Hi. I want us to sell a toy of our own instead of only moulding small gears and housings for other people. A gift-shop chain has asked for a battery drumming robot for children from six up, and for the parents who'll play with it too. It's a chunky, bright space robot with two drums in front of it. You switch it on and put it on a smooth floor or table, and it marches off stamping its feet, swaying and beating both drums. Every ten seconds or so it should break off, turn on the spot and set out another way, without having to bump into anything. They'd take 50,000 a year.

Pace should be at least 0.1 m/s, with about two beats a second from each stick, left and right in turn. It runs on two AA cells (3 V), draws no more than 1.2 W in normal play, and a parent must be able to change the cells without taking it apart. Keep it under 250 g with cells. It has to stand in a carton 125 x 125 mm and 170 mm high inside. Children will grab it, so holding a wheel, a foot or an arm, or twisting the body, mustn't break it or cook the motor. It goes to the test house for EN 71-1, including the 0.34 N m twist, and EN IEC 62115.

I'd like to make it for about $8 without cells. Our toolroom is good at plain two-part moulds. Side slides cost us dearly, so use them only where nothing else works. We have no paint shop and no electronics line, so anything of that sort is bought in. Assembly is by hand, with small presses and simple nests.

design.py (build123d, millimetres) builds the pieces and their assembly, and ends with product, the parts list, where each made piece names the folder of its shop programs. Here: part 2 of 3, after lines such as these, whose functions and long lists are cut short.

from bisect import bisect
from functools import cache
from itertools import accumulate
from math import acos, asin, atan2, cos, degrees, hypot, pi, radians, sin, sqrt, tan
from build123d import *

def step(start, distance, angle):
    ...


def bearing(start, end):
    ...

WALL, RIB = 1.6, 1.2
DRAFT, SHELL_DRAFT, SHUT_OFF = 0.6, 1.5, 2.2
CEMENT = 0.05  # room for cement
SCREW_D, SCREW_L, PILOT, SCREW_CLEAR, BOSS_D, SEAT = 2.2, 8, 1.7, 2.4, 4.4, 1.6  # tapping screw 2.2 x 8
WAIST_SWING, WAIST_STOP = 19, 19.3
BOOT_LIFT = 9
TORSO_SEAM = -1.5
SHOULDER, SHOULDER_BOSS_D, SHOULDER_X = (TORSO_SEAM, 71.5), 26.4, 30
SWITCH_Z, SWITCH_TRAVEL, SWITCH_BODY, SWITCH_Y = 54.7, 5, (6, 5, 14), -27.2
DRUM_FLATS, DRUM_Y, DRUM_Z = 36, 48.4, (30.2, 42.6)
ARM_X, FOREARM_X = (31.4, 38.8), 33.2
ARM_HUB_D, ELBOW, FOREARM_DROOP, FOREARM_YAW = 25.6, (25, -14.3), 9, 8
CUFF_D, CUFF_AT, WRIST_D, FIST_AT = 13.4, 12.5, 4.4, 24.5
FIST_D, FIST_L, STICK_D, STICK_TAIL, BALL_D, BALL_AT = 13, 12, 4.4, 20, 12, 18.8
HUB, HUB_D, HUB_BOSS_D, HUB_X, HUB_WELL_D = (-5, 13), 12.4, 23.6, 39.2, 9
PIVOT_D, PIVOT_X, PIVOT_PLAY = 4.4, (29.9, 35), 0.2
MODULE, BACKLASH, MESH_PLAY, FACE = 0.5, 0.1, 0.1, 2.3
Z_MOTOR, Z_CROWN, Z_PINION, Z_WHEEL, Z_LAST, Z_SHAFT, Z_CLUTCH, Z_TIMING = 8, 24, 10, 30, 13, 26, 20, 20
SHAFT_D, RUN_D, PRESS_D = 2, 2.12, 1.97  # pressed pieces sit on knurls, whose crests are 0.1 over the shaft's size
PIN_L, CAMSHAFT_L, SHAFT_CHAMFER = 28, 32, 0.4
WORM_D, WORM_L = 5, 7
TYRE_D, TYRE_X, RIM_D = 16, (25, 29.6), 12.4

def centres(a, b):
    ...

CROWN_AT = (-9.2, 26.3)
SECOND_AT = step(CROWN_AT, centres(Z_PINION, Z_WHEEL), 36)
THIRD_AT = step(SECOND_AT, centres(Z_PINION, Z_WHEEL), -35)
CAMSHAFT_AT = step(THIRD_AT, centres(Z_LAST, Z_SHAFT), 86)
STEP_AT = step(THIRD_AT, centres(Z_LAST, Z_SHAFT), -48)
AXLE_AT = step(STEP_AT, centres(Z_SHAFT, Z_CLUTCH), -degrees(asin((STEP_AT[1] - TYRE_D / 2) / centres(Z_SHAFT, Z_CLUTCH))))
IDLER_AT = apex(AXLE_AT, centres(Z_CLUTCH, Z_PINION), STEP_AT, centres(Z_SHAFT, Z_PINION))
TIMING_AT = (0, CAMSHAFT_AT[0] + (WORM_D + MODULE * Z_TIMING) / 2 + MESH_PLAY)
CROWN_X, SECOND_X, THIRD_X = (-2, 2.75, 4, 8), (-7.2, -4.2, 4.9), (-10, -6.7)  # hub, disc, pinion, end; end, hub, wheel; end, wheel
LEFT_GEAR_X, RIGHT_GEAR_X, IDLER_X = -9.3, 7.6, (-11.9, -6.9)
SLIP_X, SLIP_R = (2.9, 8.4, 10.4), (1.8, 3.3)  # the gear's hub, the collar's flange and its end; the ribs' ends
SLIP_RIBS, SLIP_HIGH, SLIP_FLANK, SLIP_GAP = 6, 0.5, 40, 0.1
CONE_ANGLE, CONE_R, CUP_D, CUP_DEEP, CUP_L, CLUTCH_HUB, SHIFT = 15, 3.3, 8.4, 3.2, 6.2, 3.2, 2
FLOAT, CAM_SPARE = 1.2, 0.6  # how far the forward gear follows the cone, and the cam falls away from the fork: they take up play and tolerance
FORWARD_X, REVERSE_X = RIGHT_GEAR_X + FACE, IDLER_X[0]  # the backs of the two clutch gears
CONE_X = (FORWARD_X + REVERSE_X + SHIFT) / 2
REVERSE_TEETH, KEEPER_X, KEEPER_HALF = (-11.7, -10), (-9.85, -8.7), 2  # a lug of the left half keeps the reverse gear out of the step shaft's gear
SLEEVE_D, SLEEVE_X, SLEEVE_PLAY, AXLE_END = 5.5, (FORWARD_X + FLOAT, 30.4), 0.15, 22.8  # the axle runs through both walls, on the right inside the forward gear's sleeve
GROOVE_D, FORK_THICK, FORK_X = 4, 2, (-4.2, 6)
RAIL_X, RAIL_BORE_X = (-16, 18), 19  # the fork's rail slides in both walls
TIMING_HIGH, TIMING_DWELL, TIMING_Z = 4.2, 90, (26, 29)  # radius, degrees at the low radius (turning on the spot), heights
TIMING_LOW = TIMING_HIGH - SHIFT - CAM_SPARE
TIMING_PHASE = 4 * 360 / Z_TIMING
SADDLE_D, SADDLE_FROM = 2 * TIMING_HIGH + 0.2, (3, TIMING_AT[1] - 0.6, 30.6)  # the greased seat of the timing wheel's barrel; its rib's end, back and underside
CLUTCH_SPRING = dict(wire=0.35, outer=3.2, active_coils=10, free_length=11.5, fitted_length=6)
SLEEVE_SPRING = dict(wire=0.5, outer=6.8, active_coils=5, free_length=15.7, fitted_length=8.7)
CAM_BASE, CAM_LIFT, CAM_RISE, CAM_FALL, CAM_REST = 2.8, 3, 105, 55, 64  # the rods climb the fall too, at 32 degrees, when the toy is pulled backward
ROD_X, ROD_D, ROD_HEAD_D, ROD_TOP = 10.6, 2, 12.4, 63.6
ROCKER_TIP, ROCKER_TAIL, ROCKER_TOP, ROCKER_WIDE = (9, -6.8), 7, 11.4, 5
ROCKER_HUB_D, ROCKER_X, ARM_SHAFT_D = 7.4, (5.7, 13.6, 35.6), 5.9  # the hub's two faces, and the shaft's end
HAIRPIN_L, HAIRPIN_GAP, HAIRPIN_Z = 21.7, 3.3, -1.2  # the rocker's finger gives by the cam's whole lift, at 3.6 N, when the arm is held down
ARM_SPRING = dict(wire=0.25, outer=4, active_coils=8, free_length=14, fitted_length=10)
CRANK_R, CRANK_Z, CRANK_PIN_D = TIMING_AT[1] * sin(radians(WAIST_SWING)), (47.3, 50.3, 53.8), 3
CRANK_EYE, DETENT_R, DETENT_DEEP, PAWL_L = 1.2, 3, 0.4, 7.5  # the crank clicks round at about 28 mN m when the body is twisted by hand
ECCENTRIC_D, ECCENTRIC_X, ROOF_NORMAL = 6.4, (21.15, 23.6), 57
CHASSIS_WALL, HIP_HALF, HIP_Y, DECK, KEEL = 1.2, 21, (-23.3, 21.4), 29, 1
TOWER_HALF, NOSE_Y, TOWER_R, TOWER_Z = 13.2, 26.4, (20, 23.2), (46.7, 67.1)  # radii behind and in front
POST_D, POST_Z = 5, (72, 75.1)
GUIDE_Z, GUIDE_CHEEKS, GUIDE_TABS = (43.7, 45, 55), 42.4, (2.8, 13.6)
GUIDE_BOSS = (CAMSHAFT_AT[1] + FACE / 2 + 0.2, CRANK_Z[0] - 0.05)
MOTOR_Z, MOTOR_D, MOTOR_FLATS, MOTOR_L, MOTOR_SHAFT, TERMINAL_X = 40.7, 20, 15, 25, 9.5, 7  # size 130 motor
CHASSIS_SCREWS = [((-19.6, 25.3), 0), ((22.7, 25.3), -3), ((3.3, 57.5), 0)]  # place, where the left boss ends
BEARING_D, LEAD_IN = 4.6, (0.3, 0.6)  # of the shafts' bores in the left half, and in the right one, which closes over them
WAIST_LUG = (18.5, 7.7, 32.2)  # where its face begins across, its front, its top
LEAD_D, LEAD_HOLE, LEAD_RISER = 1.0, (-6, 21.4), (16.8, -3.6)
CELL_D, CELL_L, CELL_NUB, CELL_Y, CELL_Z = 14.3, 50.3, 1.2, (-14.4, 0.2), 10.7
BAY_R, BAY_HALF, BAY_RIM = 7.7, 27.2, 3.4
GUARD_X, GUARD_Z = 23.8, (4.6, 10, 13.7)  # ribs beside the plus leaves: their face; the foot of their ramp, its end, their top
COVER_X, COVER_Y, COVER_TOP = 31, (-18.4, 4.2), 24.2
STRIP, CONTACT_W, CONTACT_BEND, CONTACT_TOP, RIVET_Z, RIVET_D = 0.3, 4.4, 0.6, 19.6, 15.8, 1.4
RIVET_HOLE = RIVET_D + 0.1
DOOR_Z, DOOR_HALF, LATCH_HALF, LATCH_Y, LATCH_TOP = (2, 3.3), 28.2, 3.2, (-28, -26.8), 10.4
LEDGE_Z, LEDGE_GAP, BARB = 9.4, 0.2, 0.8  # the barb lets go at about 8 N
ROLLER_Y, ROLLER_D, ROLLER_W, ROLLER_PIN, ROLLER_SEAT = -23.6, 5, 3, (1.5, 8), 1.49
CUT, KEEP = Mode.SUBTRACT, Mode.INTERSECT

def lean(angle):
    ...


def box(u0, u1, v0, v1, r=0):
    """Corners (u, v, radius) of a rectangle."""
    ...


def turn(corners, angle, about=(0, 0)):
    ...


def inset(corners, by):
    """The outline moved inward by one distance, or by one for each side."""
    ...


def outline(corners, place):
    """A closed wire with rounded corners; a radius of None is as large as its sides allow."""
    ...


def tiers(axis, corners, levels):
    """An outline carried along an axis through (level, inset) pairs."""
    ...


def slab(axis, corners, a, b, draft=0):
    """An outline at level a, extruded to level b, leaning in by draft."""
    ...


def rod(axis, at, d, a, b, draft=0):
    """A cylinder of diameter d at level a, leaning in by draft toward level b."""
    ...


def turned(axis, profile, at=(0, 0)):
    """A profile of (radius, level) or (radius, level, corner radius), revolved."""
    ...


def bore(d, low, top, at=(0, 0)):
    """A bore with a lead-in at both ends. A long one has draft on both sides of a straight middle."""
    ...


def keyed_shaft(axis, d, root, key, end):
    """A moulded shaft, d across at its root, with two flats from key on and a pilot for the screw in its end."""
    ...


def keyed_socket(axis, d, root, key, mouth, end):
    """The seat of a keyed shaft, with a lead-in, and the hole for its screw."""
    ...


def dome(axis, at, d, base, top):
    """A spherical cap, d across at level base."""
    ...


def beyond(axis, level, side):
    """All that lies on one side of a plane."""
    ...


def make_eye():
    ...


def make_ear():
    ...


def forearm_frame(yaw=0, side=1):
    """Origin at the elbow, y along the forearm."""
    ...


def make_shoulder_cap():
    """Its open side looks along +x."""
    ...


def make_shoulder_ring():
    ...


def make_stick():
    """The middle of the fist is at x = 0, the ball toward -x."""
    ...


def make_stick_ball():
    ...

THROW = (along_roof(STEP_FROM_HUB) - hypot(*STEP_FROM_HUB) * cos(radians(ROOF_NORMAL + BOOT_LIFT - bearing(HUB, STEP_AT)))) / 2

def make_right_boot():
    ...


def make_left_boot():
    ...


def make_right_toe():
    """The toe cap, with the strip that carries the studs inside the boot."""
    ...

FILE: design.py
def make_left_toe():
    return mirror(make_right_toe(), Plane.YZ)


def make_hub_disc():
    r, spigot = HUB_D / 2, HUB_WELL_D / 2 + 0.045
    with BuildPart() as part:
        add(turned("z", [(0, 0), (spigot - RIB, 0), (spigot - RIB, -2.6), (spigot - 0.3, -2.6), (spigot, -2.2), (spigot, 0), (r, 0), (r, 1.8, 0.5), (r - 1.2, 1.8), (r - 1.6, 1.1), (0, 1.1)]))
        with BuildSketch():  # flutes leave ribs that crush: it is pressed in, and prised out to reach the pivot's screw
            with PolarLocations(spigot, 12):
                Rectangle(0.5, 1.2)
        extrude(amount=-3, mode=CUT)
        with BuildSketch(Plane.XY.offset(1.1)):  # spokes
            Circle(1.5)
            with PolarLocations(2.6, 3, 30):
                Rectangle(4.8, 1.6)
        extrude(amount=0.6)
    return part.part


# ---------------------------------------------------------------- chassis, drawn toward +x
BAY_OUT = BAY_HALF + CHASSIS_WALL
TOWER_IN, HIP_IN = TOWER_HALF - CHASSIS_WALL, HIP_HALF - CHASSIS_WALL
BAY_Y = (CELL_Y[0] - BAY_R, CELL_Y[1] + BAY_R)


def bay(wall, draft=DRAFT):
    """The battery bay, wall inside its outer skin."""
    r = BAY_R + CHASSIS_WALL - wall
    return slab("x", [(CELL_Y[0] - r, -3, 0), (CELL_Y[1] + r, -3, 0), (CELL_Y[1] + r, CELL_Z + r, r), (CELL_Y[0] - r, CELL_Z + r, r)], -wall, BAY_OUT - wall, draft)


def chassis_body(wall):
    """Hip, nose and tower, wall inside their outer skin."""
    rear, front = HIP_Y
    hip = slab("x", inset([(rear - 0.1, KEEL, 0), (front, KEEL, 3), (front, DECK, 3), (rear - 0.1, DECK, 1)], wall), -wall, HIP_HALF - wall, DRAFT)
    hip &= slab("z", inset(box(-30, HIP_HALF, rear - 0.2, 40, 4), wall), -1, 40)
    nose = slab("x", inset([(12, KEEL, 0), (NOSE_Y, KEEL, 7), (NOSE_Y, DECK, 2), (12, DECK, 0)], wall), -wall, TOWER_HALF - wall, DRAFT)
    step_z = TOWER_Z[0] + 2 * wall
    tower = slab("x", [(-30, 24, 0), (30, 24, 0), (30, step_z, 0), (-wall - 0.2, step_z, 0), (-wall - 0.2, TOWER_Z[1] - wall, 0), (-30, TOWER_Z[1] - wall, 0)], -wall, TOWER_HALF - wall, DRAFT)
    round_ = [rod("z", (0, 0), 2 * (r - wall), 20, 70) & beyond("y", 0, way) for r, way in zip(TOWER_R, (-1, 1))]
    return hip.fuse(nose, *(tower & half for half in round_))


def door_seat():
    return slab("x", box(-50, BAY_Y[1] + CHASSIS_WALL + 0.1, -15, BAY_RIM), 0, 50, -SHUT_OFF)


def tower_mouth():
    return tiers("x", box(-0.15, 50, TOWER_Z[0], 62), [(0, 0), (50, [-50 * lean(SHUT_OFF), 0, 0, -50 * lean(DRAFT)])])


def chassis_notches():
    """Open toward the other half: for the door's tongue, the roller, and the motor's end bell and terminals."""
    return [slab("x", box(5, 12, DOOR_Z[0] + 0.05, BAY_RIM + 0.3), 0, 6.2, SHUT_OFF), slab("x", box(-30, -21, 0, ROLLER_D + 0.9), 0, ROLLER_PIN[1] / 2 + 0.3, SHUT_OFF),
            rod("z", (0, CROWN_AT[0]), 10.2, 60, 90), slab("x", box(CROWN_AT[0] - 1.9, CROWN_AT[0] + 1.9, 64, 90), 0, TERMINAL_X + 2.5, SHUT_OFF)]


def lead_notch():
    return slab("x", box(LEAD_RISER[1] - 2.6, LEAD_RISER[1] + 1, DECK - 2, DECK + 1), LEAD_RISER[0] - 1.6, 40, -3)


def idler_keeper(extra):
    """A rib of the right half that reaches across to the idler's side, and keeps it in mesh."""
    return box(IDLER_AT[0] + 2.4, NOSE_Y - CHASSIS_WALL + extra, IDLER_AT[1] - 2, IDLER_AT[1] + 2)


def reverse_keeper():
    """A lug of the left half beside the reverse gear's teeth, and the window that it is moulded through."""
    near, (y, z) = CUP_D / 2 + 0.2, AXLE_AT
    lug = slab("x", box(y + near, NOSE_Y - 0.8, z - KEEPER_HALF, z + KEEPER_HALF), -KEEPER_X[1], TOWER_IN + 0.5, -DRAFT)
    return lug, slab("x", box(y + near - 0.15, y + near + 2.6, z - KEEPER_HALF - 0.2, z + KEEPER_HALF + 0.2), -KEEPER_X[0], 16, -3)


def timing_saddle():
    """A rib of the left half. It bears the timing wheel's barrel against the fork's springs, and keeps it off the third gear."""
    x, y, z = SADDLE_FROM
    return slab("x", box(y, NOSE_Y, z, z + RIB), x, TOWER_HALF, -DRAFT) - rod("z", TIMING_AT, SADDLE_D, z - RIB, z + 2 * RIB)


def waist_lug():
    """It stands on the deck. The floor of the back shell meets it just beyond the swing, and takes a twist off the crank."""
    start, front, top = WAIST_LUG
    face = lambda x: (TORSO_SEAM + x * sin(radians(WAIST_STOP))) / cos(radians(WAIST_STOP))
    levels = [(TOWER_HALF - 0.5, -0.1), (start, 0), (HIP_HALF, face(HIP_HALF) - face(start))]
    return tiers("x", box(face(start), front, DECK - 0.8, top), [(x, [0, (x - start) * lean(DRAFT), (x - start) * lean(DRAFT), by]) for x, by in levels])


SOCKET_ENDS = {SECOND_AT: PIN_L / 2 + 0.2, CAMSHAFT_AT: CAMSHAFT_L / 2 + 0.2, IDLER_AT: RAIL_BORE_X}  # blind bores of shafts that turn or slide
SLEEVE_BORE = SLEEVE_D + SLEEVE_PLAY - 2 * (HIP_IN - SLEEVE_X[0]) * lean(DRAFT)
SPRING_POCKET_D = SLEEVE_SPRING["outer"] + 0.4


def chassis_half(side):
    """The right (1) or left (-1) half, before the left one is mirrored."""
    k, axle_end = int(side > 0), TYRE_X[0] - FLOAT
    stops = {CROWN_AT: (-CROWN_X[0], CROWN_X[3]), SECOND_AT: (-SECOND_X[0], SLIP_X[2]), THIRD_AT: (-THIRD_X[0], CROWN_X[3]), STEP_AT: (16, 16)}
    faces = {at: ends[k] + 0.1 for at, ends in stops.items()} | {IDLER_AT: TOWER_IN} | ({} if side > 0 else {AXLE_AT: CLUTCH_HUB - REVERSE_X + 0.1})
    lead_ins = [(at, x, 0.2 if at == IDLER_AT and side > 0 else LEAD_IN[k]) for at, x in (faces | {CAMSHAFT_AT: TOWER_IN}).items()]  # less where the fork's spring sits
    inside = [bay(0.2, -DRAFT), slab("x", box(-24, -20.4, 12, 17), 0, 25, -DRAFT), *(rod("x", at, BEARING_D, x, 25, -DRAFT) for at, x in faces.items())]
    inside += [slab("x", box(-20, -0.8, z, z + RIB), 0, 15, -DRAFT) for z in (MOTOR_Z + 3, MOTOR_Z + 17)]  # motor saddles
    inside += [slab("x", box(-20, CROWN_AT[0] - 3.2, MOTOR_Z - RIB - 0.17, MOTOR_Z - 0.17), 0, 15, -DRAFT)]
    inside += [slab("x", box(-CHASSIS_WALL - 0.2, -0.2, MOTOR_Z + 3, 52), 0, 15, -DRAFT)]
    if side > 0:
        inside.append(slab("x", idler_keeper(0.5), 0, TOWER_HALF, -DRAFT))
    else:
        inside.append(timing_saddle())
    r = BOSS_D / 2 + (RIB if side < 0 else 0.1)
    for ((y, z), end), way in zip(CHASSIS_SCREWS, (-1, 1)):  # screw bosses, which fill two corners
        inside.append(slab("x", [(y - way * r, z - r, r), (y + way * 5, z - r, 0), (y + way * 5, DECK, 0), (y - way * r, DECK, 1)], 0 if side > 0 else -end, 25, -DRAFT))
    motor = rod("z", (0, CROWN_AT[0]), MOTOR_D + 0.2, MOTOR_Z - 0.05, MOTOR_Z + MOTOR_L + 0.1) & slab("x", box(CROWN_AT[0] - MOTOR_FLATS / 2 - 0.2, CROWN_AT[0] + MOTOR_FLATS / 2 + 0.2, 0, 90), -1, 15, DRAFT)
    lug, lug_l, ledge = CHASSIS_SCREWS[2][0], (2 + SEAT, 5)[k], LATCH_Y[1] + LEDGE_GAP
    with BuildPart() as room:
        add(chassis_body(CHASSIS_WALL))
        add(inside, mode=CUT)
    with BuildPart() as part:
        add(chassis_body(0))
        add(bay(0))
        add([rod("x", at, BEARING_D, TOWER_IN, end + RIB, DRAFT) for at, end in SOCKET_ENDS.items()])
        add(rod("x", AXLE_AT, (BEARING_D, SLEEVE_BORE + 2 * RIB)[k], HIP_HALF - 1, axle_end, DRAFT))
        if side > 0:
            add(rod("x", AXLE_AT, SPRING_POCKET_D + 2 * RIB + 0.2, TOWER_IN, HIP_HALF, DRAFT))  # round the sleeve's spring
        add(waist_lug())
        add([rod("x", HUB, PIVOT_D + 1.2, BAY_OUT - 1, PIVOT_X[0], 2), rod("x", HUB, PIVOT_D, *PIVOT_X, DRAFT)])  # boot pivot
        add(turned("z", [(0, lug[1] + 1.5), (3.7, lug[1] + 1.5), (3.7, POST_Z[0] - 0.05), (POST_D / 2, POST_Z[0] - 0.05), (POST_D / 2, POST_Z[1] - RIB), (3.7, POST_Z[1] - RIB), (3.7, POST_Z[1]), (0, POST_Z[1])]) & beyond("x", 0, 1))
        add([rod("x", lug, (BOSS_D + 2.4, BOSS_D)[k], 0, lug_l, DRAFT), slab("x", box(-1, lug[0], lug[1] - 1.6, lug[1] + 1.6), 0, lug_l - 0.3, DRAFT)])
        add(slab("x", [(HIP_Y[0] + 0.5, LEDGE_Z - 2.6, 0), (HIP_Y[0] + 0.5, LEDGE_Z, 0), (ledge, LEDGE_Z, 0), (ledge, LEDGE_Z - 0.4, 0), (ledge + 1.2, LEDGE_Z - 2.6, 0)], 0, LATCH_HALF - 0.4))  # ledge for the door's latch, with its lead-in
        add([room.part, bay(CHASSIS_WALL), motor], mode=CUT)
        add([door_seat(), tower_mouth() - rod("x", lug, 12, -1, 20), *chassis_notches()], mode=CUT)
        ramp = [(BAY_HALF + 0.1, 0), (GUARD_X, [GUARD_Z[1] - GUARD_Z[0], 0.04, 0.04, 0.04])]  # ribs beside the plus leaf: a cell the wrong way round can't touch it
        add([tiers("x", box(y - 0.5, y + 0.5, GUARD_Z[0], GUARD_Z[2]), ramp) for y in (CELL_Y[1 - k] - 3.5, CELL_Y[1 - k] + 3.5)])
        add([slab("x", box(CROWN_AT[0] + s * LEAD_D / 2, CROWN_AT[0] + s * 1.6, 56, 60), TOWER_HALF - 0.5, TOWER_HALF + 1.8, DRAFT) for s in (1, -1)])  # grips a motor lead
        add([rod("x", (y, RIVET_Z), RIVET_HOLE, BAY_HALF - 1, BAY_OUT + 1) for y in CELL_Y], mode=CUT)
        add([rod("x", at, SHAFT_D + 0.04, PIN_L / 2 + 0.2, 0, -DRAFT) for at in (CROWN_AT, THIRD_AT)], mode=CUT)
        add([rod("x", at, 2, PIN_L / 2 + 0.2 + RIB, 25, -DRAFT) for at in (CROWN_AT, THIRD_AT)], mode=CUT)
        add([rod("x", at, RUN_D, end, 0, -DRAFT) for at, end in SOCKET_ENDS.items()], mode=CUT)
        add(rod("x", STEP_AT, RUN_D, HIP_HALF, 5, -DRAFT), mode=CUT)
        add([rod("x", at, RUN_D + 2 * wide + 0.2, x - 0.1, x + wide + 0.4, 45) for at, x, wide in lead_ins], mode=CUT)
        add(rod("x", HUB, PILOT + 0.1, PIVOT_X[1], BAY_HALF - 0.2, DRAFT), mode=CUT)
        add([slab("x", box(y - 1.6, y + 1.6, GUIDE_Z[0] - 0.05, GUIDE_Z[1] + 0.05), TOWER_IN - 0.5, 16) for y in GUIDE_TABS], mode=CUT)
        add(slab("x", box(CAMSHAFT_AT[0] - 2.8, CAMSHAFT_AT[0] + 2.8, GUIDE_Z[0] - 0.05, 50), TOWER_IN - 0.5, 16), mode=CUT)
        if side > 0:
            add([rod("x", at, BOSS_D, 0, end - 2, DRAFT) for at, end in CHASSIS_SCREWS])
            add(slab("x", idler_keeper(-0.1), 0, IDLER_X[1] + 0.2, DRAFT))
            add([rod("x", AXLE_AT, SLEEVE_BORE, HIP_IN, axle_end, DRAFT), rod("x", AXLE_AT, SPRING_POCKET_D, HIP_IN, 5, -DRAFT)], mode=CUT)
            add([rod("x", AXLE_AT, d + 2 * wide, x, x + wide + 0.2, 45) for d, x, wide in ((SLEEVE_BORE, HIP_IN, 0.15), (SPRING_POCKET_D, TOWER_IN, LEAD_IN[k]))], mode=CUT)
            add([rod("x", at, PILOT + 0.1, end - 2, end + 5.5, DRAFT) for at, end in CHASSIS_SCREWS], mode=CUT)
            add([rod("x", at, 2.4, end + 7, 25, -DRAFT) for at, end in CHASSIS_SCREWS[:2]], mode=CUT)
        else:
            keeper, window = reverse_keeper()
            add(keeper)
            add([window, rod("x", AXLE_AT, RUN_D, axle_end, 5, -DRAFT)], mode=CUT)
            add([rod("x", at, BOSS_D + 0.15, 0, 2 - end, DRAFT) for at, end in CHASSIS_SCREWS], mode=CUT)
            add([rod("x", at, SCREW_CLEAR, 0, 8) for at, _ in CHASSIS_SCREWS], mode=CUT)
            add([rod("x", at, 4.4, 2 + SEAT - end, 25, -DRAFT) for at, end in CHASSIS_SCREWS[:2]], mode=CUT)
            add([rod("x", LEAD_HOLE, 3.4, HIP_HALF - 2, HIP_HALF + 1), lead_notch()], mode=CUT)
    return part.part


def make_right_chassis():
    return chassis_half(1)


def make_left_chassis():
    return mirror(chassis_half(-1), Plane.YZ)


def make_rod_guide():
    """The tower's lid, with the guides of the push rods and the timing shaft's bearing."""
    low, top, tube = GUIDE_Z
    hole = ROD_D + 0.25
    with BuildPart() as part:
        with BuildSketch(Plane.XY.offset(low)):
            Circle(TOWER_R[1] - CHASSIS_WALL - 0.15)
            with Locations((0, 0.1)):
                Rectangle(2 * TOWER_IN - 0.2, 30, align=(Align.CENTER, Align.MIN), mode=KEEP)
            with Locations(*[(0, y) for y in GUIDE_TABS]):
                Rectangle(2 * TOWER_HALF, 3)
        extrude(amount=top - low)
        add([rod("z", (s * ROD_X, CAMSHAFT_AT[0]), 5.3, low, tube, DRAFT) for s in (1, -1)])
        add([slab("z", box(s * ROD_X - 1, s * ROD_X + 1, CAMSHAFT_AT[0] + k * (hole / 2 + 0.01), CAMSHAFT_AT[0] + k * 2.4), low, GUIDE_CHEEKS) for s in (1, -1) for k in (1, -1)])  # cheeks take the cams' side thrust
        add([rod("z", TIMING_AT, 4.8, low, end, DRAFT) for end in GUIDE_BOSS])
        add(slab("z", box(0.2 - TOWER_IN, TOWER_IN - 0.2, TIMING_AT[1] - RIB / 2, TIMING_AT[1] + RIB / 2), low, GUIDE_BOSS[0] + 0.4, DRAFT))  # holds the bearing upright against the fork
        add([rod("z", (s * ROD_X, CAMSHAFT_AT[0]), hole, low, tube, -DRAFT) for s in (1, -1)], mode=CUT)
        add(bore(RUN_D, GUIDE_BOSS[0], GUIDE_BOSS[1], TIMING_AT), mode=CUT)
    return part.part


def make_battery_door():
    low, top = DOOR_Z
    back, front = LATCH_Y
    middle = sum(CELL_Y) / 2
    window, lug, axis = ROLLER_W / 2 + 0.4, ROLLER_PIN[1] / 2, (ROLLER_Y, ROLLER_D / 2)
    with BuildPart() as part:
        add(slab("z", box(-DOOR_HALF, DOOR_HALF, HIP_Y[0] + 0.6, BAY_Y[1] + CHASSIS_WALL - 0.2, 3), low, top))
        add(slab("x", [(7, low + 0.3, 0), (11, low + 0.3, 0), (11, top - 0.3, 0), (9, top, 0), (7, top, 0)], -6, 6))  # tongue
        add([slab("z", box(s * 4.5, s * 24, BAY_Y[0] + 0.3, BAY_Y[0] + 1.6), top, top + 2.6, 3) for s in (1, -1)])  # ribs, which stop it inside the bay's back wall
        add([slab("z", box(-half, half, y - 0.6, y + 0.6), top, top + high, 1) for y, half, high in ((middle, BAY_HALF - 0.3, 3.4), (BAY_Y[1] - 1.1, 24, 1.4))])
        add(slab("z", box(-DOOR_HALF, DOOR_HALF, middle - 0.7, middle + 0.7), top, top + 0.9))  # with the middle rib, it bars a pin from reaching both contacts
        add(slab("z", box(-LATCH_HALF, LATCH_HALF, back, -20, 0.5), low, top))
        add(slab("z", box(-LATCH_HALF, LATCH_HALF, back, ROLLER_Y, 0.5), low - 0.7, low))  # the latch's root
        add([slab("x", box(ROLLER_Y - 2, ROLLER_Y + 2, 0.7, 4.3, 1.2), s * window, s * lug) for s in (1, -1)])  # roller lugs
        add(slab("z", box(-LATCH_HALF, LATCH_HALF, back, front, 0.4), low, LATCH_TOP, DRAFT))  # latch
        add(slab("x", [(front - 0.3, LEDGE_Z + 0.05, 0), (front + LEDGE_GAP + BARB, LEDGE_Z + 0.05, 0), (front + LEDGE_GAP + BARB, LATCH_TOP, 0.5), (front - 0.3, LATCH_TOP, 0)], -ROLLER_W / 2, ROLLER_W / 2))
        add(slab("z", box(-window, window, front, ROLLER_Y + ROLLER_D / 2 + 0.4), 0, top + 0.1), mode=CUT)
        add(rod("x", axis, ROLLER_SEAT, -lug, lug), mode=CUT)
        add([slab("z", box(-18, 18, y - 0.6, y + 0.6), low - 1, low + 0.3) for y in (-17, -14.6, -12.2)], mode=CUT)  # grip
    return part.part


def cover_body(wall):
    corners = [(COVER_Y[0], DOOR_Z[0], 1.5), (COVER_Y[1], DOOR_Z[0], 1.5), (COVER_Y[1], COVER_TOP, 7), (COVER_Y[0], COVER_TOP, 7)]
    return slab("x", inset(corners, wall), wall - COVER_X, wall - HIP_HALF - CEMENT, -DRAFT)


def cover_seat():
    """The bay's end and the door, which the cover stands clear of. The hood's edges rise toward the hip."""
    end, r = -BAY_OUT - CEMENT, BAY_R + CHASSIS_WALL + CEMENT - BAY_OUT * lean(DRAFT)
    back, front = CELL_Y[0] - r, CELL_Y[1] + r
    return [slab("x", [(back, -3, 0), (front, -3, 0), (front, CELL_Z + r, r), (back, CELL_Z + r, r)], end, 0, -SHUT_OFF)]


def make_contact_cover():
    """It shuts in the battery's two poles and their leads, as far as the hip."""
    with BuildPart() as part:
        add(cover_body(0))
        add([cover_body(RIB), *cover_seat()], mode=CUT)
        add(rod("x", HUB, PIVOT_D + 3.4, -COVER_X, -BAY_OUT), mode=CUT)
    return part.part


def make_roller():
    with BuildPart() as part:
        add(turned("z", [(ROLLER_PIN[0] / 2 + 0.07, -ROLLER_W / 2), (ROLLER_D / 2, -ROLLER_W / 2, 1), (ROLLER_D / 2, ROLLER_W / 2, 1), (ROLLER_PIN[0] / 2 + 0.07, ROLLER_W / 2)]))
    return part.part


# ---------------------------------------------------------------- gears, cams and shafts, each about z
def teeth(count, backlash=BACKLASH):
    """An involute gear's outline, 20 degrees; a tooth points along +x."""
    pitch = MODULE * count / 2
    base, tip, root = pitch * cos(radians(20)), pitch + MODULE, pitch - 1.25 * MODULE
    involute = lambda r: degrees(tan(a := acos(min(base / r, 1))) - a)
    half = lambda r: 90 / count - degrees(backlash / 2 / pitch) + involute(pitch) - involute(r)
    start, edges = max(base, root), []
    for k in range(count):
        at = lambda r, way, tooth=k: (*step((0, 0), r, 360 * tooth / count + way * half(r)), 0)
        flank = [start, (start + tip) / 2, tip]
        edges += [Edge.make_line(at(root, -1), at(start, -1))] if start > root else []
        edges += [Edge.make_three_point_arc(*(at(r, -1) for r in flank)), Edge.make_line(at(tip, -1), at(tip, 1)), Edge.make_three_point_arc(*(at(r, 1) for r in flank[::-1]))]
        edges += [Edge.make_line(at(start, 1), at(root, 1))] if start > root else []
        edges.append(Edge.make_line(at(root, 1), at(root, -1, k + 1)))
    return Face(Wire(edges))


PINION_L, PINION_BORE, KNURL_D = 4.5, SHAFT_D, SHAFT_D + 0.012  # the brass gears are reamed, and pressed on knurls, drawn plain at their mean diameter


def make_motor_pinion():
    with BuildPart() as part:
        extrude(teeth(Z_MOTOR), amount=PINION_L)
        add(rod("z", (0, 0), PINION_BORE, 0, PINION_L), mode=CUT)
    return part.part


def make_crown_gear():
    hub, disc, pinion, end = CROWN_X
    r, tip = MODULE * Z_CROWN / 2, disc - 2.25 * MODULE
    with BuildPart() as part:
        add(rod("z", (0, 0), 2 * r + 1.2, disc, pinion))
        add(rod("z", (0, 0), 4, disc, hub, DRAFT))
        extrude(Pos(0, 0, pinion) * teeth(Z_PINION), amount=end - pinion)
        tooth = slab("x", [(-0.54, disc, 0), (0.54, disc, 0), (0.12, tip, 0), (-0.12, tip, 0)], r - 0.3, r + 0.55)
        with PolarLocations(0, Z_CROWN):
            add(tooth)
        add(bore(RUN_D, hub, end), mode=CUT)
    return part.part


def slip_rib(extra=0.0):
    """One rib of the slip collar, or with extra its groove."""
    tip, high = SECOND_X[2] + FACE - SLIP_HIGH, SLIP_HIGH + SLIP_GAP
    half = high / lean(SLIP_FLANK)
    return slab("x", [(-half, tip + high, 0), (0, tip, 0 if extra else 0.3), (half, tip + high, 0)], SLIP_R[0] - extra, SLIP_R[1] + extra)


def make_second_gear():
    """Loose on the slip shaft."""
    wheel = SECOND_X[2]
    with BuildPart() as part:
        extrude(Pos(0, 0, wheel) * teeth(Z_WHEEL), amount=FACE)
        add(rod("z", (0, 0), 4.4, wheel, SLIP_X[0]))
        with PolarLocations(0, SLIP_RIBS):
            add(slip_rib(0.2), mode=CUT)
        add(bore(RUN_D, SLIP_X[0], wheel + FACE), mode=CUT)
    return part.part


def make_slip_collar():
    face, (_, flange, end) = SECOND_X[2] + FACE + SLIP_GAP, SLIP_X
    with BuildPart() as part:
        add([rod("z", (0, 0), 2 * SLIP_R[1] + 0.4, face, flange), rod("z", (0, 0), BEARING_D, flange, end)])
        with PolarLocations(0, SLIP_RIBS):
            add(slip_rib())
        add(bore(PRESS_D, face, end), mode=CUT)
    return part.part


SLIP_SEAT = SLIP_X[0] - CLUTCH_SPRING["fitted_length"]


def make_second_pinion():
    """Its flange seats the slip clutch's spring, and keeps the third gear in place."""
    end, flange, _ = SECOND_X
    with BuildPart() as part:
        add(rod("z", (0, 0), MODULE * (Z_PINION + 2) + 0.1, flange, SLIP_SEAT))
        extrude(Pos(0, 0, flange) * teeth(Z_PINION), amount=-FACE)
        add(rod("z", (0, 0), 3.6, flange - FACE, end))
        add(bore(PRESS_D, end, SLIP_SEAT), mode=CUT)
    return part.part


def make_third_gear():
    end, wheel = THIRD_X
    with BuildPart() as part:
        extrude(Pos(0, 0, wheel) * teeth(Z_WHEEL), amount=FACE)
        extrude(Pos(0, 0, end) * teeth(Z_LAST), amount=wheel - end)
        add(bore(RUN_D, end, wheel + FACE), mode=CUT)
    return part.part


def make_shaft_gear():
    with BuildPart() as part:
        extrude(teeth(Z_SHAFT), amount=FACE)
        add(bore(PRESS_D, 0, FACE), mode=CUT)
    return part.part


def make_idler():
    with BuildPart() as part:
        extrude(teeth(Z_PINION), amount=IDLER_X[1] - IDLER_X[0])
        add(bore(RUN_D, 0, IDLER_X[1] - IDLER_X[0]), mode=CUT)
    return part.part


def clutch_cup(back, front):
    """Teeth from level back to front, and on them a cone cup whose mouth is at z = CUP_L."""
    with BuildPart() as part:
        extrude(Pos(0, 0, back) * teeth(Z_CLUTCH), amount=front - back)
        add(rod("z", (0, 0), CUP_D, front, CUP_L, DRAFT))
        add(rod("z", (0, 0), 2 * CONE_R, CUP_L, CUP_L - CUP_DEEP, CONE_ANGLE), mode=CUT)
    return part.part


def make_forward_gear():
    """Its sleeve runs on the axle and in the right wall, and carries the right wheel. An anvil reaches the axle through the screw's pilot."""
    floor = CUP_L - CUP_DEEP
    with BuildPart() as part:
        add(clutch_cup(-FLOAT, FACE))
        add(Pos(0, 0, FORWARD_X) * Rot(180, 0, 0) * keyed_shaft("z", SLEEVE_D, SLEEVE_X[0], TYRE_X[0] - 0.1, SLEEVE_X[1]))
        add([rod("z", (0, 0), RUN_D, floor, FORWARD_X - AXLE_END - 0.4), rod("z", (0, 0), RUN_D + 0.6, floor, floor - 0.5, 45)], mode=CUT)
    return part.part


def make_reverse_gear():
    back, front = (x - REVERSE_X for x in REVERSE_TEETH)
    with BuildPart() as part:
        add(clutch_cup(back, front))
        add(rod("z", (0, 0), 5.2, back, -CLUTCH_HUB, DRAFT))
        add(bore(RUN_D, -CLUTCH_HUB, CUP_L - CUP_DEEP), mode=CUT)
    return part.part


def make_clutch_cone():
    seat, groove = FORWARD_X - CUP_L - CONE_X, FORK_THICK / 2 + 0.05
    end, rim = seat + CUP_DEEP - 0.5, seat - 0.8
    radius = lambda z: CONE_R - (z - seat) * lean(CONE_ANGLE)
    half = [(GROOVE_D / 2, groove), (radius(rim) + 0.1, groove), (radius(rim), rim), (radius(end), end), (0, end)]
    with BuildPart() as part:
        add(turned("z", [(r, -z) for r, z in half[::-1]] + half))
        add(bore(PRESS_D, -end, end), mode=CUT)
    return part.part


FORK_FINGER = [(IDLER_AT[0] - 1.6, IDLER_AT[1], 0), (IDLER_AT[0] + 1.6, IDLER_AT[1] + 0.6, 0), (19.6, 23, 2), (19.6, TIMING_Z[1] - 0.3, 1), (11.4, TIMING_Z[1] - 0.3, 0.5), (11.4, TIMING_Z[0], 1), (16, 22.4, 1)]
FORK_RIB = [(IDLER_AT[0] - 0.8, IDLER_AT[1] + 1, 0), (IDLER_AT[0] + 0.6, IDLER_AT[1] + 1.4, 0), (17.8, TIMING_Z[0] - 0.6, 0), (16.3, TIMING_Z[0] - 0.6, 0)]


def make_shift_fork():
    """Drawn in place: it is pressed on its rail, which also carries the idler."""
    reach, jaw = centres(Z_CLUTCH, Z_PINION), GROOVE_D / 2 + 0.1
    prongs = [(0, -1.5, 0), (reach - 3, -3.6, 2), (reach + 1.5, -3.6, 0.6), (reach + 1.5, -jaw, 0), (reach - jaw, -jaw, jaw - 0.1)]
    with BuildPart() as part:
        add([rod("x", IDLER_AT, 4.2, CONE_X, end, DRAFT) for end in FORK_X])
        add(slab("x", turn(prongs + [(u, -v, r) for u, v, r in prongs[::-1]], bearing(IDLER_AT, AXLE_AT), IDLER_AT), CONE_X - FORK_THICK / 2, CONE_X + FORK_THICK / 2))
        add(slab("x", FORK_FINGER, TIMING_HIGH, FORK_X[1]))
        add(slab("x", FORK_RIB, TIMING_HIGH, CONE_X + 0.2, DRAFT))
        add(Pos(0, *IDLER_AT) * Rot(0, 90, 0) * bore(PRESS_D, *FORK_X), mode=CUT)
    return part.part


WORM_LEAD, WORM_OD, WORM_DEPTH, WORM_ROOT_W = pi * MODULE, WORM_D + 2 * MODULE, 2.2 * MODULE, 0.5


def make_worm():
    """One start, right-handed; at z = 0 its groove looks along +x."""
    root, over = WORM_OD / 2 - WORM_DEPTH, WORM_DEPTH + 0.1
    flare = WORM_ROOT_W / 2 + over * lean(20)
    section = Face(outline([(root, -WORM_ROOT_W / 2, 0), (root + over, -flare, 0), (root + over, flare, 0), (root, WORM_ROOT_W / 2, 0)], lambda r, z: Vector(r, 0, z)))
    groove = Solid.sweep(section, Wire([Edge.make_helix(WORM_LEAD, WORM_LEAD, root)]), is_frenet=True)
    with BuildPart() as part:
        add(Rot(0, 0, 100) * rod("z", (0, 0), WORM_OD, -WORM_L / 2, WORM_L / 2))
        for k in range(-3, 3):
            add(Pos(0, 0, k * WORM_LEAD) * groove, mode=CUT)
        add(rod("z", (0, 0), PINION_BORE, -WORM_L, WORM_L), mode=CUT)
    return part.part


def make_timing_wheel():
    """The worm's wheel, with the cam under it; the low part of the cam looks along -x."""
    low, wheel = TIMING_Z[0], CAMSHAFT_AT[1] - FACE / 2
    ramp = TIMING_DWELL / 2 + degrees(acos(TIMING_LOW / TIMING_HIGH))
    with BuildPart() as part:
        with BuildSketch(Plane.XY.offset(TIMING_Z[1])):
            with BuildLine():
                high = ThreePointArc(step((0, 0), TIMING_HIGH, 180 + ramp), (TIMING_HIGH, 0), step((0, 0), TIMING_HIGH, 180 - ramp))
                dwell = ThreePointArc(step((0, 0), TIMING_LOW, 180 - TIMING_DWELL / 2), (-TIMING_LOW, 0), step((0, 0), TIMING_LOW, 180 + TIMING_DWELL / 2))
                Line(high @ 1, dwell @ 0)
                Line(dwell @ 1, high @ 0)
            make_face()
        extrude(amount=TIMING_Z[1] - low, dir=(0, 0, -1), taper=DRAFT)
        add(rod("z", (0, 0), 2 * TIMING_HIGH + 0.05, TIMING_Z[1], wheel, -DRAFT))
        extrude(Pos(0, 0, wheel) * teeth(Z_TIMING, 2 * BACKLASH), amount=FACE)
        add(bore(PRESS_D, low, wheel + FACE), mode=CUT)
    return part.part

def make_waist_crank():
    """Its eye is loose on the shaft, under the detent wheel; two pawls take the drive from the wheel's notches."""
    low, top, pin = (z - CRANK_Z[0] for z in CRANK_Z)
    inner, tip, tongue = DETENT_R + 0.1, DETENT_R - DETENT_DEEP, 2.1
    pawl = [(inner - tip, inner, 0), (0, tip, 0), (tip - inner, inner, 0), (-1, inner, 0), (-1, inner + RIB, 0.5), (PAWL_L + WALL, inner + RIB, 1.5)]
    slit = [(-2.3, tongue, 2), (PAWL_L, tongue, 0.4), (PAWL_L, inner, 0.4)]
    with BuildPart() as part:
        add(slab("z", [*slit, *pawl, *((u, -v, r) for u, v, r in (slit + pawl)[::-1])], low, top))
        add(slab("z", box(-4, DETENT_R + 0.3, -tongue - 0.1, tongue + 0.1), CRANK_EYE - 0.1, top), mode=CUT)
        add(turned("z", [(0, top), (CRANK_PIN_D / 2, top), (CRANK_PIN_D / 2, pin, 0.5), (0, pin)], (CRANK_R, 0)))
        add(rod("z", (0, 0), RUN_D, low, top), mode=CUT)
    return part.part


def make_detent_wheel():
    high = CRANK_Z[1] - CRANK_Z[0] - CRANK_EYE
    with BuildPart() as part:
        with BuildSketch():
            Circle(DETENT_R)
            with PolarLocations(DETENT_R - DETENT_DEEP - 0.03 + sqrt(0.5), 12):
                Rectangle(1, 1, rotation=45, mode=CUT)
        extrude(amount=high)
        add(bore(PRESS_D, 0, high), mode=CUT)
    return part.part


def make_arm_cam():
    """Two spirals from a nose at +x: it lifts slowly and drops fast while it turns anticlockwise."""
    spiral = lambda sweep: [step((0, 0), CAM_BASE * (1 + CAM_LIFT / CAM_BASE) ** (1 - k / 8), sweep * k / 8) for k in range(9)]
    with BuildPart() as part:
        with BuildSketch():
            with BuildLine():
                rise, fall = Spline(*spiral(CAM_RISE)), Spline(*spiral(-CAM_FALL))
                ThreePointArc(rise @ 1, (-CAM_BASE, 0), fall @ 1)
            make_face()
        extrude(amount=FACE)
        add(bore(PRESS_D, 0, FACE), mode=CUT)
    return part.part


def make_push_rod():
    """Its foot is at z = 0."""
    r, head, top = ROD_D / 2, ROD_HEAD_D / 2, ROD_TOP - CAMSHAFT_AT[1] - CAM_BASE
    with BuildPart() as part:
        add(turned("z", [(0, 0), (r, 0, r - 0.05), (r + (top - 3.8) * lean(DRAFT), top - 1.6, 1), (head, top - 1.3), (head, top), (0, top)]))
    return part.part


def make_right_rocker():
    """One piece with the arm's shaft, along x: a springy hairpin finger rests on the push rod, the tail takes the spring and meets the stop.
    The hub lies between the torso's shelf and rib, and the flats on the shaft set the arm's angle."""
    (y, z), r, (inner, outer, end) = ROCKER_TIP, HAIRPIN_GAP / 2, ROCKER_X
    top, low, bend, sides = HAIRPIN_Z + r, HAIRPIN_Z - r, HAIRPIN_L - RIB, (ROD_X - ROCKER_WIDE / 2, ROD_X + ROCKER_WIDE / 2)
    finger = [(0, top + RIB, 0), (HAIRPIN_L, top + RIB, r + RIB), (HAIRPIN_L, low - RIB, r + RIB), (y + 1, low - RIB, 0.5), (y + 1, z, 0), (y - 1, z, 0), (y - 1, low, 0.8), (bend, low, r), (bend, top, r), (0, top, 0)]
    with BuildPart() as part:
        add([rod("x", (0, 0), ROCKER_HUB_D, ROD_X, face, DRAFT) for face in (inner, outer)])
        add(keyed_shaft("x", ARM_SHAFT_D, outer, ARM_X[0] - 0.1, end))
        add([slab("x", finger, *sides), rod("x", ROCKER_TIP, 2, *sides)])
        add(slab("x", [(-RIB, 1, 0), (2.8, 1, 0), (2.8, 2.6, 0), (0.6, ROCKER_TOP, 0.6), (-RIB, ROCKER_TOP, 0)], *sides))
        add(rod("y", (ROD_X, ROCKER_TAIL), 3, -RIB, -ROCKER_HUB_D / 2, 20))  # finds the spring as the back shell closes
        add(rod("x", (0, 0), 3.2, inner, end - SCREW_L - 0.8, DRAFT), mode=CUT)
    return part.part


def make_left_rocker():
    return mirror(make_right_rocker(), Plane.YZ)


def make_step_eccentric():
    wide = ECCENTRIC_X[1] - ECCENTRIC_X[0]
    with BuildPart() as part:
        add(rod("z", (THROW, 0), ECCENTRIC_D, 0, wide))
        add(bore(PRESS_D, 0, wide), mode=CUT)
    return part.part


def wheel_body(hub, high):
    """Its inner face is at z = 0; a bead round the rim keeps the tyre on."""
    wide, r = TYRE_X[1] - TYRE_X[0], RIM_D / 2
    mid = wide / 2
    rim = [(r - 1.3, mid - 0.7), (r - 1.2, 0), (r, 0), (r, mid - 0.7), (r + 0.5, mid - 0.4), (r + 0.5, mid + 0.4), (r, mid + 0.7), (r, wide), (r - 1.2, wide), (r - 1.3, mid + 0.7)]
    return turned("z", [(0, 0), (hub, 0), (hub + 0.1, mid - 0.7), *rim, (hub + 0.1, mid + 0.7), (hub, high), (0, high)])


def make_wheel():
    wide = TYRE_X[1] - TYRE_X[0]
    with BuildPart() as part:
        add(wheel_body(2.2, wide))
        add(bore(PRESS_D, 0, wide), mode=CUT)
    return part.part


def make_keyed_wheel():
    """The right one, on the forward gear's sleeve."""
    root, end = (x - TYRE_X[0] for x in SLEEVE_X)
    with BuildPart() as part:
        add(wheel_body(3.7, end + RIB))
        add(keyed_socket("z", SLEEVE_D, root, -0.1, 0, end), mode=CUT)
    return part.part


def make_tyre():
    wide, r = TYRE_X[1] - TYRE_X[0], RIM_D / 2 - 0.1  # stretched over the rim
    mid = wide / 2
    with BuildPart() as part:
        add(turned("z", [(r, 0.2), (TYRE_D / 2, 0.2, 0.8), (TYRE_D / 2, wide - 0.2, 0.8), (r, wide - 0.2), (r, mid + 0.75), (r + 0.6, mid + 0.4), (r + 0.6, mid - 0.4), (r, mid - 0.75)]))
    return part.part


# Shafts: diameter, the two ends along their axis, and the knurled lengths. A nest with stops sets the depth and angle of what is pressed on
SHAFTS = {
    "slip_shaft": (SHAFT_D, -PIN_L / 2, PIN_L / 2, [(SECOND_X[0], SLIP_SEAT), (SECOND_X[2] + FACE + SLIP_GAP, SLIP_X[2])]),
    "camshaft": (SHAFT_D, -CAMSHAFT_L / 2, CAMSHAFT_L / 2, [(-ROD_X - FACE / 2, ROD_X + FACE / 2)]),
    "step_shaft": (SHAFT_D, -ECCENTRIC_X[1], ECCENTRIC_X[1], [(-ECCENTRIC_X[1], -ECCENTRIC_X[0]), (LEFT_GEAR_X, LEFT_GEAR_X + FACE), (RIGHT_GEAR_X, FORWARD_X), (ECCENTRIC_X[0], ECCENTRIC_X[1])]),
    "axle": (SHAFT_D, -TYRE_X[1], AXLE_END, [(-TYRE_X[1], -TYRE_X[0]), (CONE_X - 4, CONE_X + 4)]),
    "shift_rail": (SHAFT_D, *RAIL_X, [(FORK_X[0] + 1, FORK_X[1] - 1)]),
    "timing_shaft": (SHAFT_D, TIMING_Z[0], CRANK_Z[1], [(TIMING_Z[1], CAMSHAFT_AT[1]), (CRANK_Z[0] + CRANK_EYE, CRANK_Z[1] - 0.3)]),
    "roller_pin": (ROLLER_PIN[0], 0, ROLLER_PIN[1], [(ROLLER_PIN[1] - 2.2, ROLLER_PIN[1])]),
}


def pin(d, low, top, edge):
    with BuildPart() as part:
        with Locations((0, 0, (low + top) / 2)):
            Cylinder(d / 2, top - low)
        chamfer(part.edges().filter_by(GeomType.CIRCLE), edge)
    return part.part


def make_camshaft():
    with BuildPart() as part:
        add(pin(*SHAFTS["camshaft"][:3], SHAFT_CHAMFER))
        Cylinder(KNURL_D / 2, WORM_L)
    return part.part


def make_step_shaft():
    return pin(*SHAFTS["step_shaft"][:3], SHAFT_CHAMFER)


def make_slip_shaft():
    return pin(*SHAFTS["slip_shaft"][:3], SHAFT_CHAMFER)


def make_axle():
    return pin(*SHAFTS["axle"][:3], SHAFT_CHAMFER)


def make_shift_rail():
    return pin(*SHAFTS["shift_rail"][:3], SHAFT_CHAMFER)


def make_timing_shaft():
    return pin(*SHAFTS["timing_shaft"][:3], SHAFT_CHAMFER)


def make_roller_pin():
    return pin(*SHAFTS["roller_pin"][:3], SHAFT_CHAMFER)


def coil(wire, outer, fitted_length, **_):
    with BuildPart() as part:
        with BuildSketch():
            Circle(outer / 2)
            Circle(outer / 2 - wire, mode=CUT)
        extrude(amount=fitted_length)
    return part.part


def make_clutch_spring():
    return coil(**CLUTCH_SPRING)


def make_sleeve_spring():
    return coil(**SLEEVE_SPRING)


def make_arm_spring():
    return coil(**ARM_SPRING)


# ---------------------------------------------------------------- contacts
LEAF_FOOT, LEAF_ANGLE, LEAF_TIP, LEAF_CREST = 2.2, 83.5, (40, 1.2), 24.9
LEAF_FREE = 5.9  # degrees further than it is drawn: it presses the shortest cell, of 49.2, with 1.3 N
CONTACT_LOW = DOOR_Z[1] + 0.2


def contact_run():
    """The strip's inner face, (x, z): down the outside of the bay's end wall, under it, and up inside as a leaf that bears on the cell."""
    heel = (BAY_OUT - LEAF_FOOT, CONTACT_LOW + STRIP)
    crest = step(heel, (heel[0] - STRIP - LEAF_CREST) / cos(radians(LEAF_ANGLE)), 180 - LEAF_ANGLE)
    return [(BAY_OUT, CONTACT_TOP), (BAY_OUT, heel[1]), heel, crest, step(crest, LEAF_TIP[1], 180 - LEAF_ANGLE - LEAF_TIP[0])]


def make_end_contact():
    run = contact_run()
    inner = [(*p, CONTACT_BEND * (0 < k < 4)) for k, p in enumerate(run)]
    outer = inset(inner, [-STRIP] * 4 + [0])
    outer[0], outer[4] = (BAY_OUT + STRIP, CONTACT_TOP, 0), (*step(run[4], STRIP, 270 - LEAF_ANGLE - LEAF_TIP[0]), 0)
    with BuildPart() as part:
        add(slab("y", inner + outer[::-1], -CONTACT_W / 2, CONTACT_W / 2))
        add(rod("x", (0, RIVET_Z), RIVET_HOLE, BAY_OUT - 1, BAY_OUT + 1), mode=CUT)
    return part.part


# ---------------------------------------------------------------- bought parts
def make_screw():
    with BuildPart() as part:
        add(turned("z", [(0, -SCREW_L), (0.2, -SCREW_L), (SCREW_D / 2, 1.8 - SCREW_L), (SCREW_D / 2, 0), (2.1, 0), (2.1, 1.1), (1.4, 1.8), (0, 1.8)]))
        add([slab("z", corners, 0.8, 2) for corners in (box(-1.1, 1.1, -0.25, 0.25), box(-0.25, 0.25, -1.1, 1.1))], mode=CUT)
    return part.part


def make_washer():
    with BuildPart() as part:
        add(turned("z", [(1.35, 0), (3, 0), (3, 0.5), (1.35, 0.5)]))
    return part.part


def make_rivet():
    grip = CHASSIS_WALL + STRIP
    with BuildPart() as part:
        add([rod("z", (0, 0), RIVET_D, 0, -grip), dome("z", (0, 0), 1.75 * RIVET_D, 0, 0.6 * RIVET_D), dome("z", (0, 0), 1.75 * RIVET_D, -grip, -grip - 0.6 * RIVET_D)])
    return part.part


def make_gear_pin():
    return pin(SHAFT_D, 0, PIN_L, 0.2)


def make_cell():
    r = CELL_D / 2
    with BuildPart() as part:
        add(turned("z", [(0, 0), (r, 0, 0.5), (r, CELL_L - CELL_NUB, 0.5), (2.55, CELL_L - CELL_NUB), (2.55, CELL_L), (0, CELL_L)]))
    return part.part


TERMINAL_TOP = 3.6  # above the motor's back


def make_motor():
    """Its front face is at z = 0, the shaft toward +z."""
    with BuildPart() as part:
        with BuildSketch():
            Circle(MOTOR_D / 2)
            Rectangle(MOTOR_D, MOTOR_FLATS, mode=KEEP)
        extrude(amount=-MOTOR_L)
        add([rod("z", (0, 0), 6, 0, 1.6), rod("z", (0, 0), 10, -MOTOR_L, -MOTOR_L - 2)])
        add([slab("z", box(s * TERMINAL_X - 0.2, s * TERMINAL_X + 0.2, -1, 1), -MOTOR_L, -MOTOR_L - TERMINAL_TOP) for s in (1, -1)])
        add(rod("z", (0, 0), SHAFT_D + 0.06, 2, -MOTOR_L - 1), mode=CUT)
        add(rod("z", (0, 0), 12.8, -3, -MOTOR_L + 6), mode=CUT)
    return part.part


def make_motor_rotor():
    with BuildPart() as part:
        add([rod("z", (0, 0), SHAFT_D, MOTOR_SHAFT, -MOTOR_L - 0.9), rod("z", (0, 0), 12.2, -3.2, -MOTOR_L + 6.2)])
        add(rod("z", (0, 0), KNURL_D, MOTOR_SHAFT - PINION_L, MOTOR_SHAFT))
    return part.part


def make_capacitor():
    """A ceramic disc; its legs reach to the motor's terminals."""
    with BuildPart() as part:
        add(turned("z", [(0, -1), (2.3, -1, 0.9), (2.3, 1, 0.9), (0, 1)]))
        add(rod("x", (0, 0), 0.5, 0.2 - TERMINAL_X, TERMINAL_X - 0.2))
    return part.part


FUSE_D, FUSE_THICK, FUSE_PITCH, FUSE_WIRE = 7.9, 3.1, 5.1, 0.5
FUSE_AT = (HIP_HALF + FUSE_D / 2 + 0.1, sum(CELL_Y) / 2, CONTACT_TOP + FUSE_THICK / 2 - 0.2)


def make_fuse():
    """It lies on the right end of the battery bay, and joins the two cells: its legs are bent down to the contacts' tabs."""
    half, out, wide = FUSE_THICK / 2, BAY_OUT + STRIP + FUSE_WIRE / 2 - FUSE_AT[0], (CELL_Y[1] - CELL_Y[0]) / 2 - 1
    with BuildPart() as part:
        add(turned("z", [(0, -half), (FUSE_D / 2, -half, 1.4), (FUSE_D / 2, half, 1.4), (0, half)]))
        for s in (1, -1):
            with BuildLine():
                leg = FilletPolyline((0, s * FUSE_PITCH / 2, 0), (out, s * FUSE_PITCH / 2, 0), (out, s * wide, 0), (out, s * wide, -half - 1.8), radius=0.5)
            with BuildSketch(Plane(leg @ 0, z_dir=leg % 0)):
                Circle(FUSE_WIRE / 2)
            sweep()
    return part.part


SWITCH_PINS = (4, 0, -4)


def make_switch():
    """Its back is at z = 0, the knob toward +z; it slides along y."""
    wide, deep, high = SWITCH_BODY
    with BuildPart() as part:
        add(slab("z", box(-wide / 2, wide / 2, -high / 2, high / 2), 0, deep))
        add([slab("z", box(-0.7, 0.7, y - 0.2, y + 0.2), 0, -2.5) for y in SWITCH_PINS])
        add(slab("z", box(-1.05, 1.05, -1.5 - SWITCH_TRAVEL / 2, 1.5 + SWITCH_TRAVEL / 2), deep - 1, deep), mode=CUT)
        add(slab("z", box(-2.05, 2.05, -3 - SWITCH_TRAVEL / 2, 3 + SWITCH_TRAVEL / 2), deep - 2.6, deep - 0.5), mode=CUT)
    return part.part


def make_switch_knob():
    deep = SWITCH_BODY[1]
    with BuildPart() as part:
        add([slab("z", box(-2, 2, -2.5, 2.5), deep - 2.55, deep - 0.55), slab("z", box(-1, 1, -1.5, 1.5), deep - 1, deep + 2.8)])
    return part.part


# ---------------------------------------------------------------- assembly
def on_x(at, x, angle=0, way=1):
    """The place of a piece whose z axis lies along x, turned by angle."""
    return Plane((x, *at), x_dir=(0, *step((0, 0), 1, angle)), z_dir=(way, 0, 0)).location


def on_y(at, y, way):
    return Plane((at[0], y, at[1]), x_dir=(1, 0, 0), z_dir=(0, way, 0)).location


def meshed(at, count, angle, other_at, other_count):
    """The angle at which another gear meshes with this one."""
    line = bearing(at, other_at)
    return line + 180 + 180 / other_count - (angle - line) * count / other_count


def grip(side):
    """The middle of a fist, tipped so that its stick's ball lies on the drum; the tail points outward."""
    frame = Pos(0, *SHOULDER) * forearm_frame(FOREARM_YAW, side) * Pos(0, FIST_AT, 0)
    ball = lambda tip: (frame * Rot(0, -side * tip, 0) * Pos(-side * BALL_AT, 0, 0)).position.Z
    tip = 15
    for _ in range(4):
        tip += degrees((ball(tip) - DRUM_Z[1] - BALL_D / 2) / BALL_AT)
    return frame * Rot(0, -side * tip, 0)


if __name__ == "__main__":
    BODY = Rot(0, 0, -WAIST_SWING)
    LIFTED = Pos(0, *HUB) * Rot(BOOT_LIFT, 0, 0) * Pos(0, -HUB[0], -HUB[1])
    MOTOR = Plane((0, CROWN_AT[0], MOTOR_Z), x_dir=(1, 0, 0), z_dir=(0, 0, -1)).location
    SWITCH = BODY * on_y((0, SWITCH_Z), SWITCH_Y, -1)
    SIDES, BOOTS = (1, -1), (Location(), LIFTED)
    crown_turn = 180 / Z_CROWN
    second_turn = meshed(CROWN_AT, Z_PINION, crown_turn, SECOND_AT, Z_WHEEL)
    third_turn = meshed(SECOND_AT, Z_PINION, second_turn, THIRD_AT, Z_WHEEL)
    cam_turn, step_turn = (meshed(THIRD_AT, Z_LAST, third_turn, at, Z_SHAFT) for at in (CAMSHAFT_AT, STEP_AT))
    idler_turn, forward_turn = (meshed(STEP_AT, Z_SHAFT, step_turn, at, count) for at, count in ((IDLER_AT, Z_PINION), (AXLE_AT, Z_CLUTCH)))
    eye, ear, cap, ring, stick, ball, hub = make_eye(), make_ear(), make_shoulder_cap(), make_shoulder_ring(), make_stick(), make_stick_ball(), make_hub_disc()
    shaft_gear, cam, push_rod, eccentric, tyre = make_shaft_gear(), make_arm_cam(), make_push_rod(), make_step_eccentric(), make_tyre()
    screw, washer, rivet, gear_pin, cell, contact, clutch_spring, arm_spring = make_screw(), make_washer(), make_rivet(), make_gear_pin(), make_cell(), make_end_contact(), make_clutch_spring(), make_arm_spring()

    assembly = Compound(children=[
        Location() * make_right_chassis(),  # Right chassis-1
        Location() * make_left_chassis(),  # Left chassis-1
        Location() * make_rod_guide(),  # Rod guide-1
        Location() * make_battery_door(),  # Battery door-1
        on_x((ROLLER_Y, ROLLER_D / 2), 0) * make_roller(),  # Roller-1
        on_x((ROLLER_Y, ROLLER_D / 2), -ROLLER_PIN[1] / 2) * make_roller_pin(),  # Roller pin-1
        *[on_x((y, CELL_Z), s * (GUARD_X + CELL_NUB - CELL_L), 0, s) * cell for y, s in zip(CELL_Y, SIDES)],  # Cell
        *[Location((0, y, 0), (0, 0, 90 - s * 90)) * contact for s in SIDES for y in CELL_Y],  # End contact
        Location() * make_contact_cover(),  # Contact cover-1
        *[on_x((y, RIVET_Z), s * (BAY_OUT + STRIP), 0, s) * rivet for s in SIDES for y in CELL_Y],  # Rivet
        MOTOR * make_motor(),  # Motor-1
        MOTOR * make_motor_rotor(),  # Motor rotor-1
        MOTOR * Pos(0, 0, MOTOR_SHAFT - PINION_L + 0.2) * make_motor_pinion(),  # Motor pinion-1
        MOTOR * Pos(0, 0, 0.4 - MOTOR_L - TERMINAL_TOP) * make_capacitor(),  # Capacitor-1
        Location(FUSE_AT) * make_fuse(),  # Fuse-1
        *[on_x(at, -PIN_L / 2) * gear_pin for at in (CROWN_AT, THIRD_AT)],  # Gear pin
        on_x(CROWN_AT, 0, crown_turn) * make_crown_gear(),  # Crown gear-1
        on_x(SECOND_AT, 0, second_turn) * make_second_gear(),  # Second gear-1
        on_x(SECOND_AT, 0, second_turn) * make_slip_collar(),  # Slip collar-1
        on_x(SECOND_AT, 0, second_turn) * make_second_pinion(),  # Second pinion-1
        on_x(SECOND_AT, 0) * make_slip_shaft(),  # Slip shaft-1
        on_x(THIRD_AT, 0, third_turn) * make_third_gear(),  # Third gear-1
        on_x(CAMSHAFT_AT, 0) * make_camshaft(),  # Camshaft-1
        on_x(CAMSHAFT_AT, LEFT_GEAR_X + FACE, cam_turn, -1) * shaft_gear,  # Shaft gear-1
        *[on_x(CAMSHAFT_AT, s * ROD_X - FACE / 2 - 0.15, s * 90 + CAM_REST) * cam for s in SIDES],  # Arm cam
        on_x(CAMSHAFT_AT, 0) * make_worm(),  # Worm-1
        *[Location((s * ROD_X, CAMSHAFT_AT[0], CAMSHAFT_AT[1] + CAM_BASE)) * push_rod for s in SIDES],  # Push rod
        Location(TIMING_AT) * make_timing_shaft(),  # Timing shaft-1
        Location(TIMING_AT, (0, 0, TIMING_PHASE)) * make_timing_wheel(),  # Timing wheel-1
        Location((*TIMING_AT, CRANK_Z[0]), (0, 0, -WAIST_SWING)) * make_waist_crank(),  # Waist crank-1
        Location((*TIMING_AT, CRANK_Z[0] + CRANK_EYE), (0, 0, -WAIST_SWING)) * make_detent_wheel(),  # Detent wheel-1
        on_x(STEP_AT, 0) * make_step_shaft(),  # Step shaft-1
        *[on_x(STEP_AT, x, step_turn, s) * shaft_gear for x, s in ((LEFT_GEAR_X + FACE, -1), (RIGHT_GEAR_X, 1))],  # Shaft gear
        *[on_x(STEP_AT, s * ECCENTRIC_X[0], ROOF_NORMAL + BOOT_LIFT / 2 + 90 + s * 90, s) * eccentric for s in SIDES],  # Step eccentric
        on_x(IDLER_AT, IDLER_X[0], idler_turn) * make_idler(),  # Idler-1
        on_x(AXLE_AT, FORWARD_X, forward_turn, -1) * make_forward_gear(),  # Forward gear-1
        on_x(AXLE_AT, REVERSE_X, meshed(IDLER_AT, Z_PINION, idler_turn, AXLE_AT, Z_CLUTCH)) * make_reverse_gear(),  # Reverse gear-1
        on_x(AXLE_AT, CONE_X) * make_clutch_cone(),  # Clutch cone-1
        Location() * make_shift_fork(),  # Shift fork-1
        on_x(IDLER_AT, 0) * make_shift_rail(),  # Shift rail-1
        *[on_x(at, x) * clutch_spring for at, x in ((SECOND_AT, SLIP_SEAT), (IDLER_AT, FORK_X[1]))],  # Clutch spring
        on_x(AXLE_AT, SLEEVE_X[0]) * make_sleeve_spring(),  # Sleeve spring-1
        on_x(AXLE_AT, 0) * make_axle(),  # Axle-1
        on_x(AXLE_AT, TYRE_X[0], forward_turn) * make_keyed_wheel(),  # Keyed wheel-1
        on_x(AXLE_AT, -TYRE_X[0], 0, -1) * make_wheel(),  # Wheel-1
        *[on_x(AXLE_AT, s * TYRE_X[0], 0, s) * tyre for s in SIDES],  # Tyre
        Location() * make_right_boot(),  # Right boot-1
        LIFTED * make_left_boot(),  # Left boot-1
        Location() * make_right_toe(),  # Right toe-1
        LIFTED * make_left_toe(),  # Left toe-1
        *[boot * on_x(HUB, s * (HUB_X - 0.6), 0, s) * hub for s, boot in zip(SIDES, BOOTS)],  # Hub disc
        *[on_x(HUB, s * PIVOT_X[1], 0, s) * washer for s in SIDES],  # Washer
        *[on_x(at, end - 2 - SEAT, 0, -1) * screw for at, end in CHASSIS_SCREWS],  # Screw
        *[on_x(HUB, s * (PIVOT_X[1] + 0.5), 0, s) * screw for s in SIDES],  # Screw
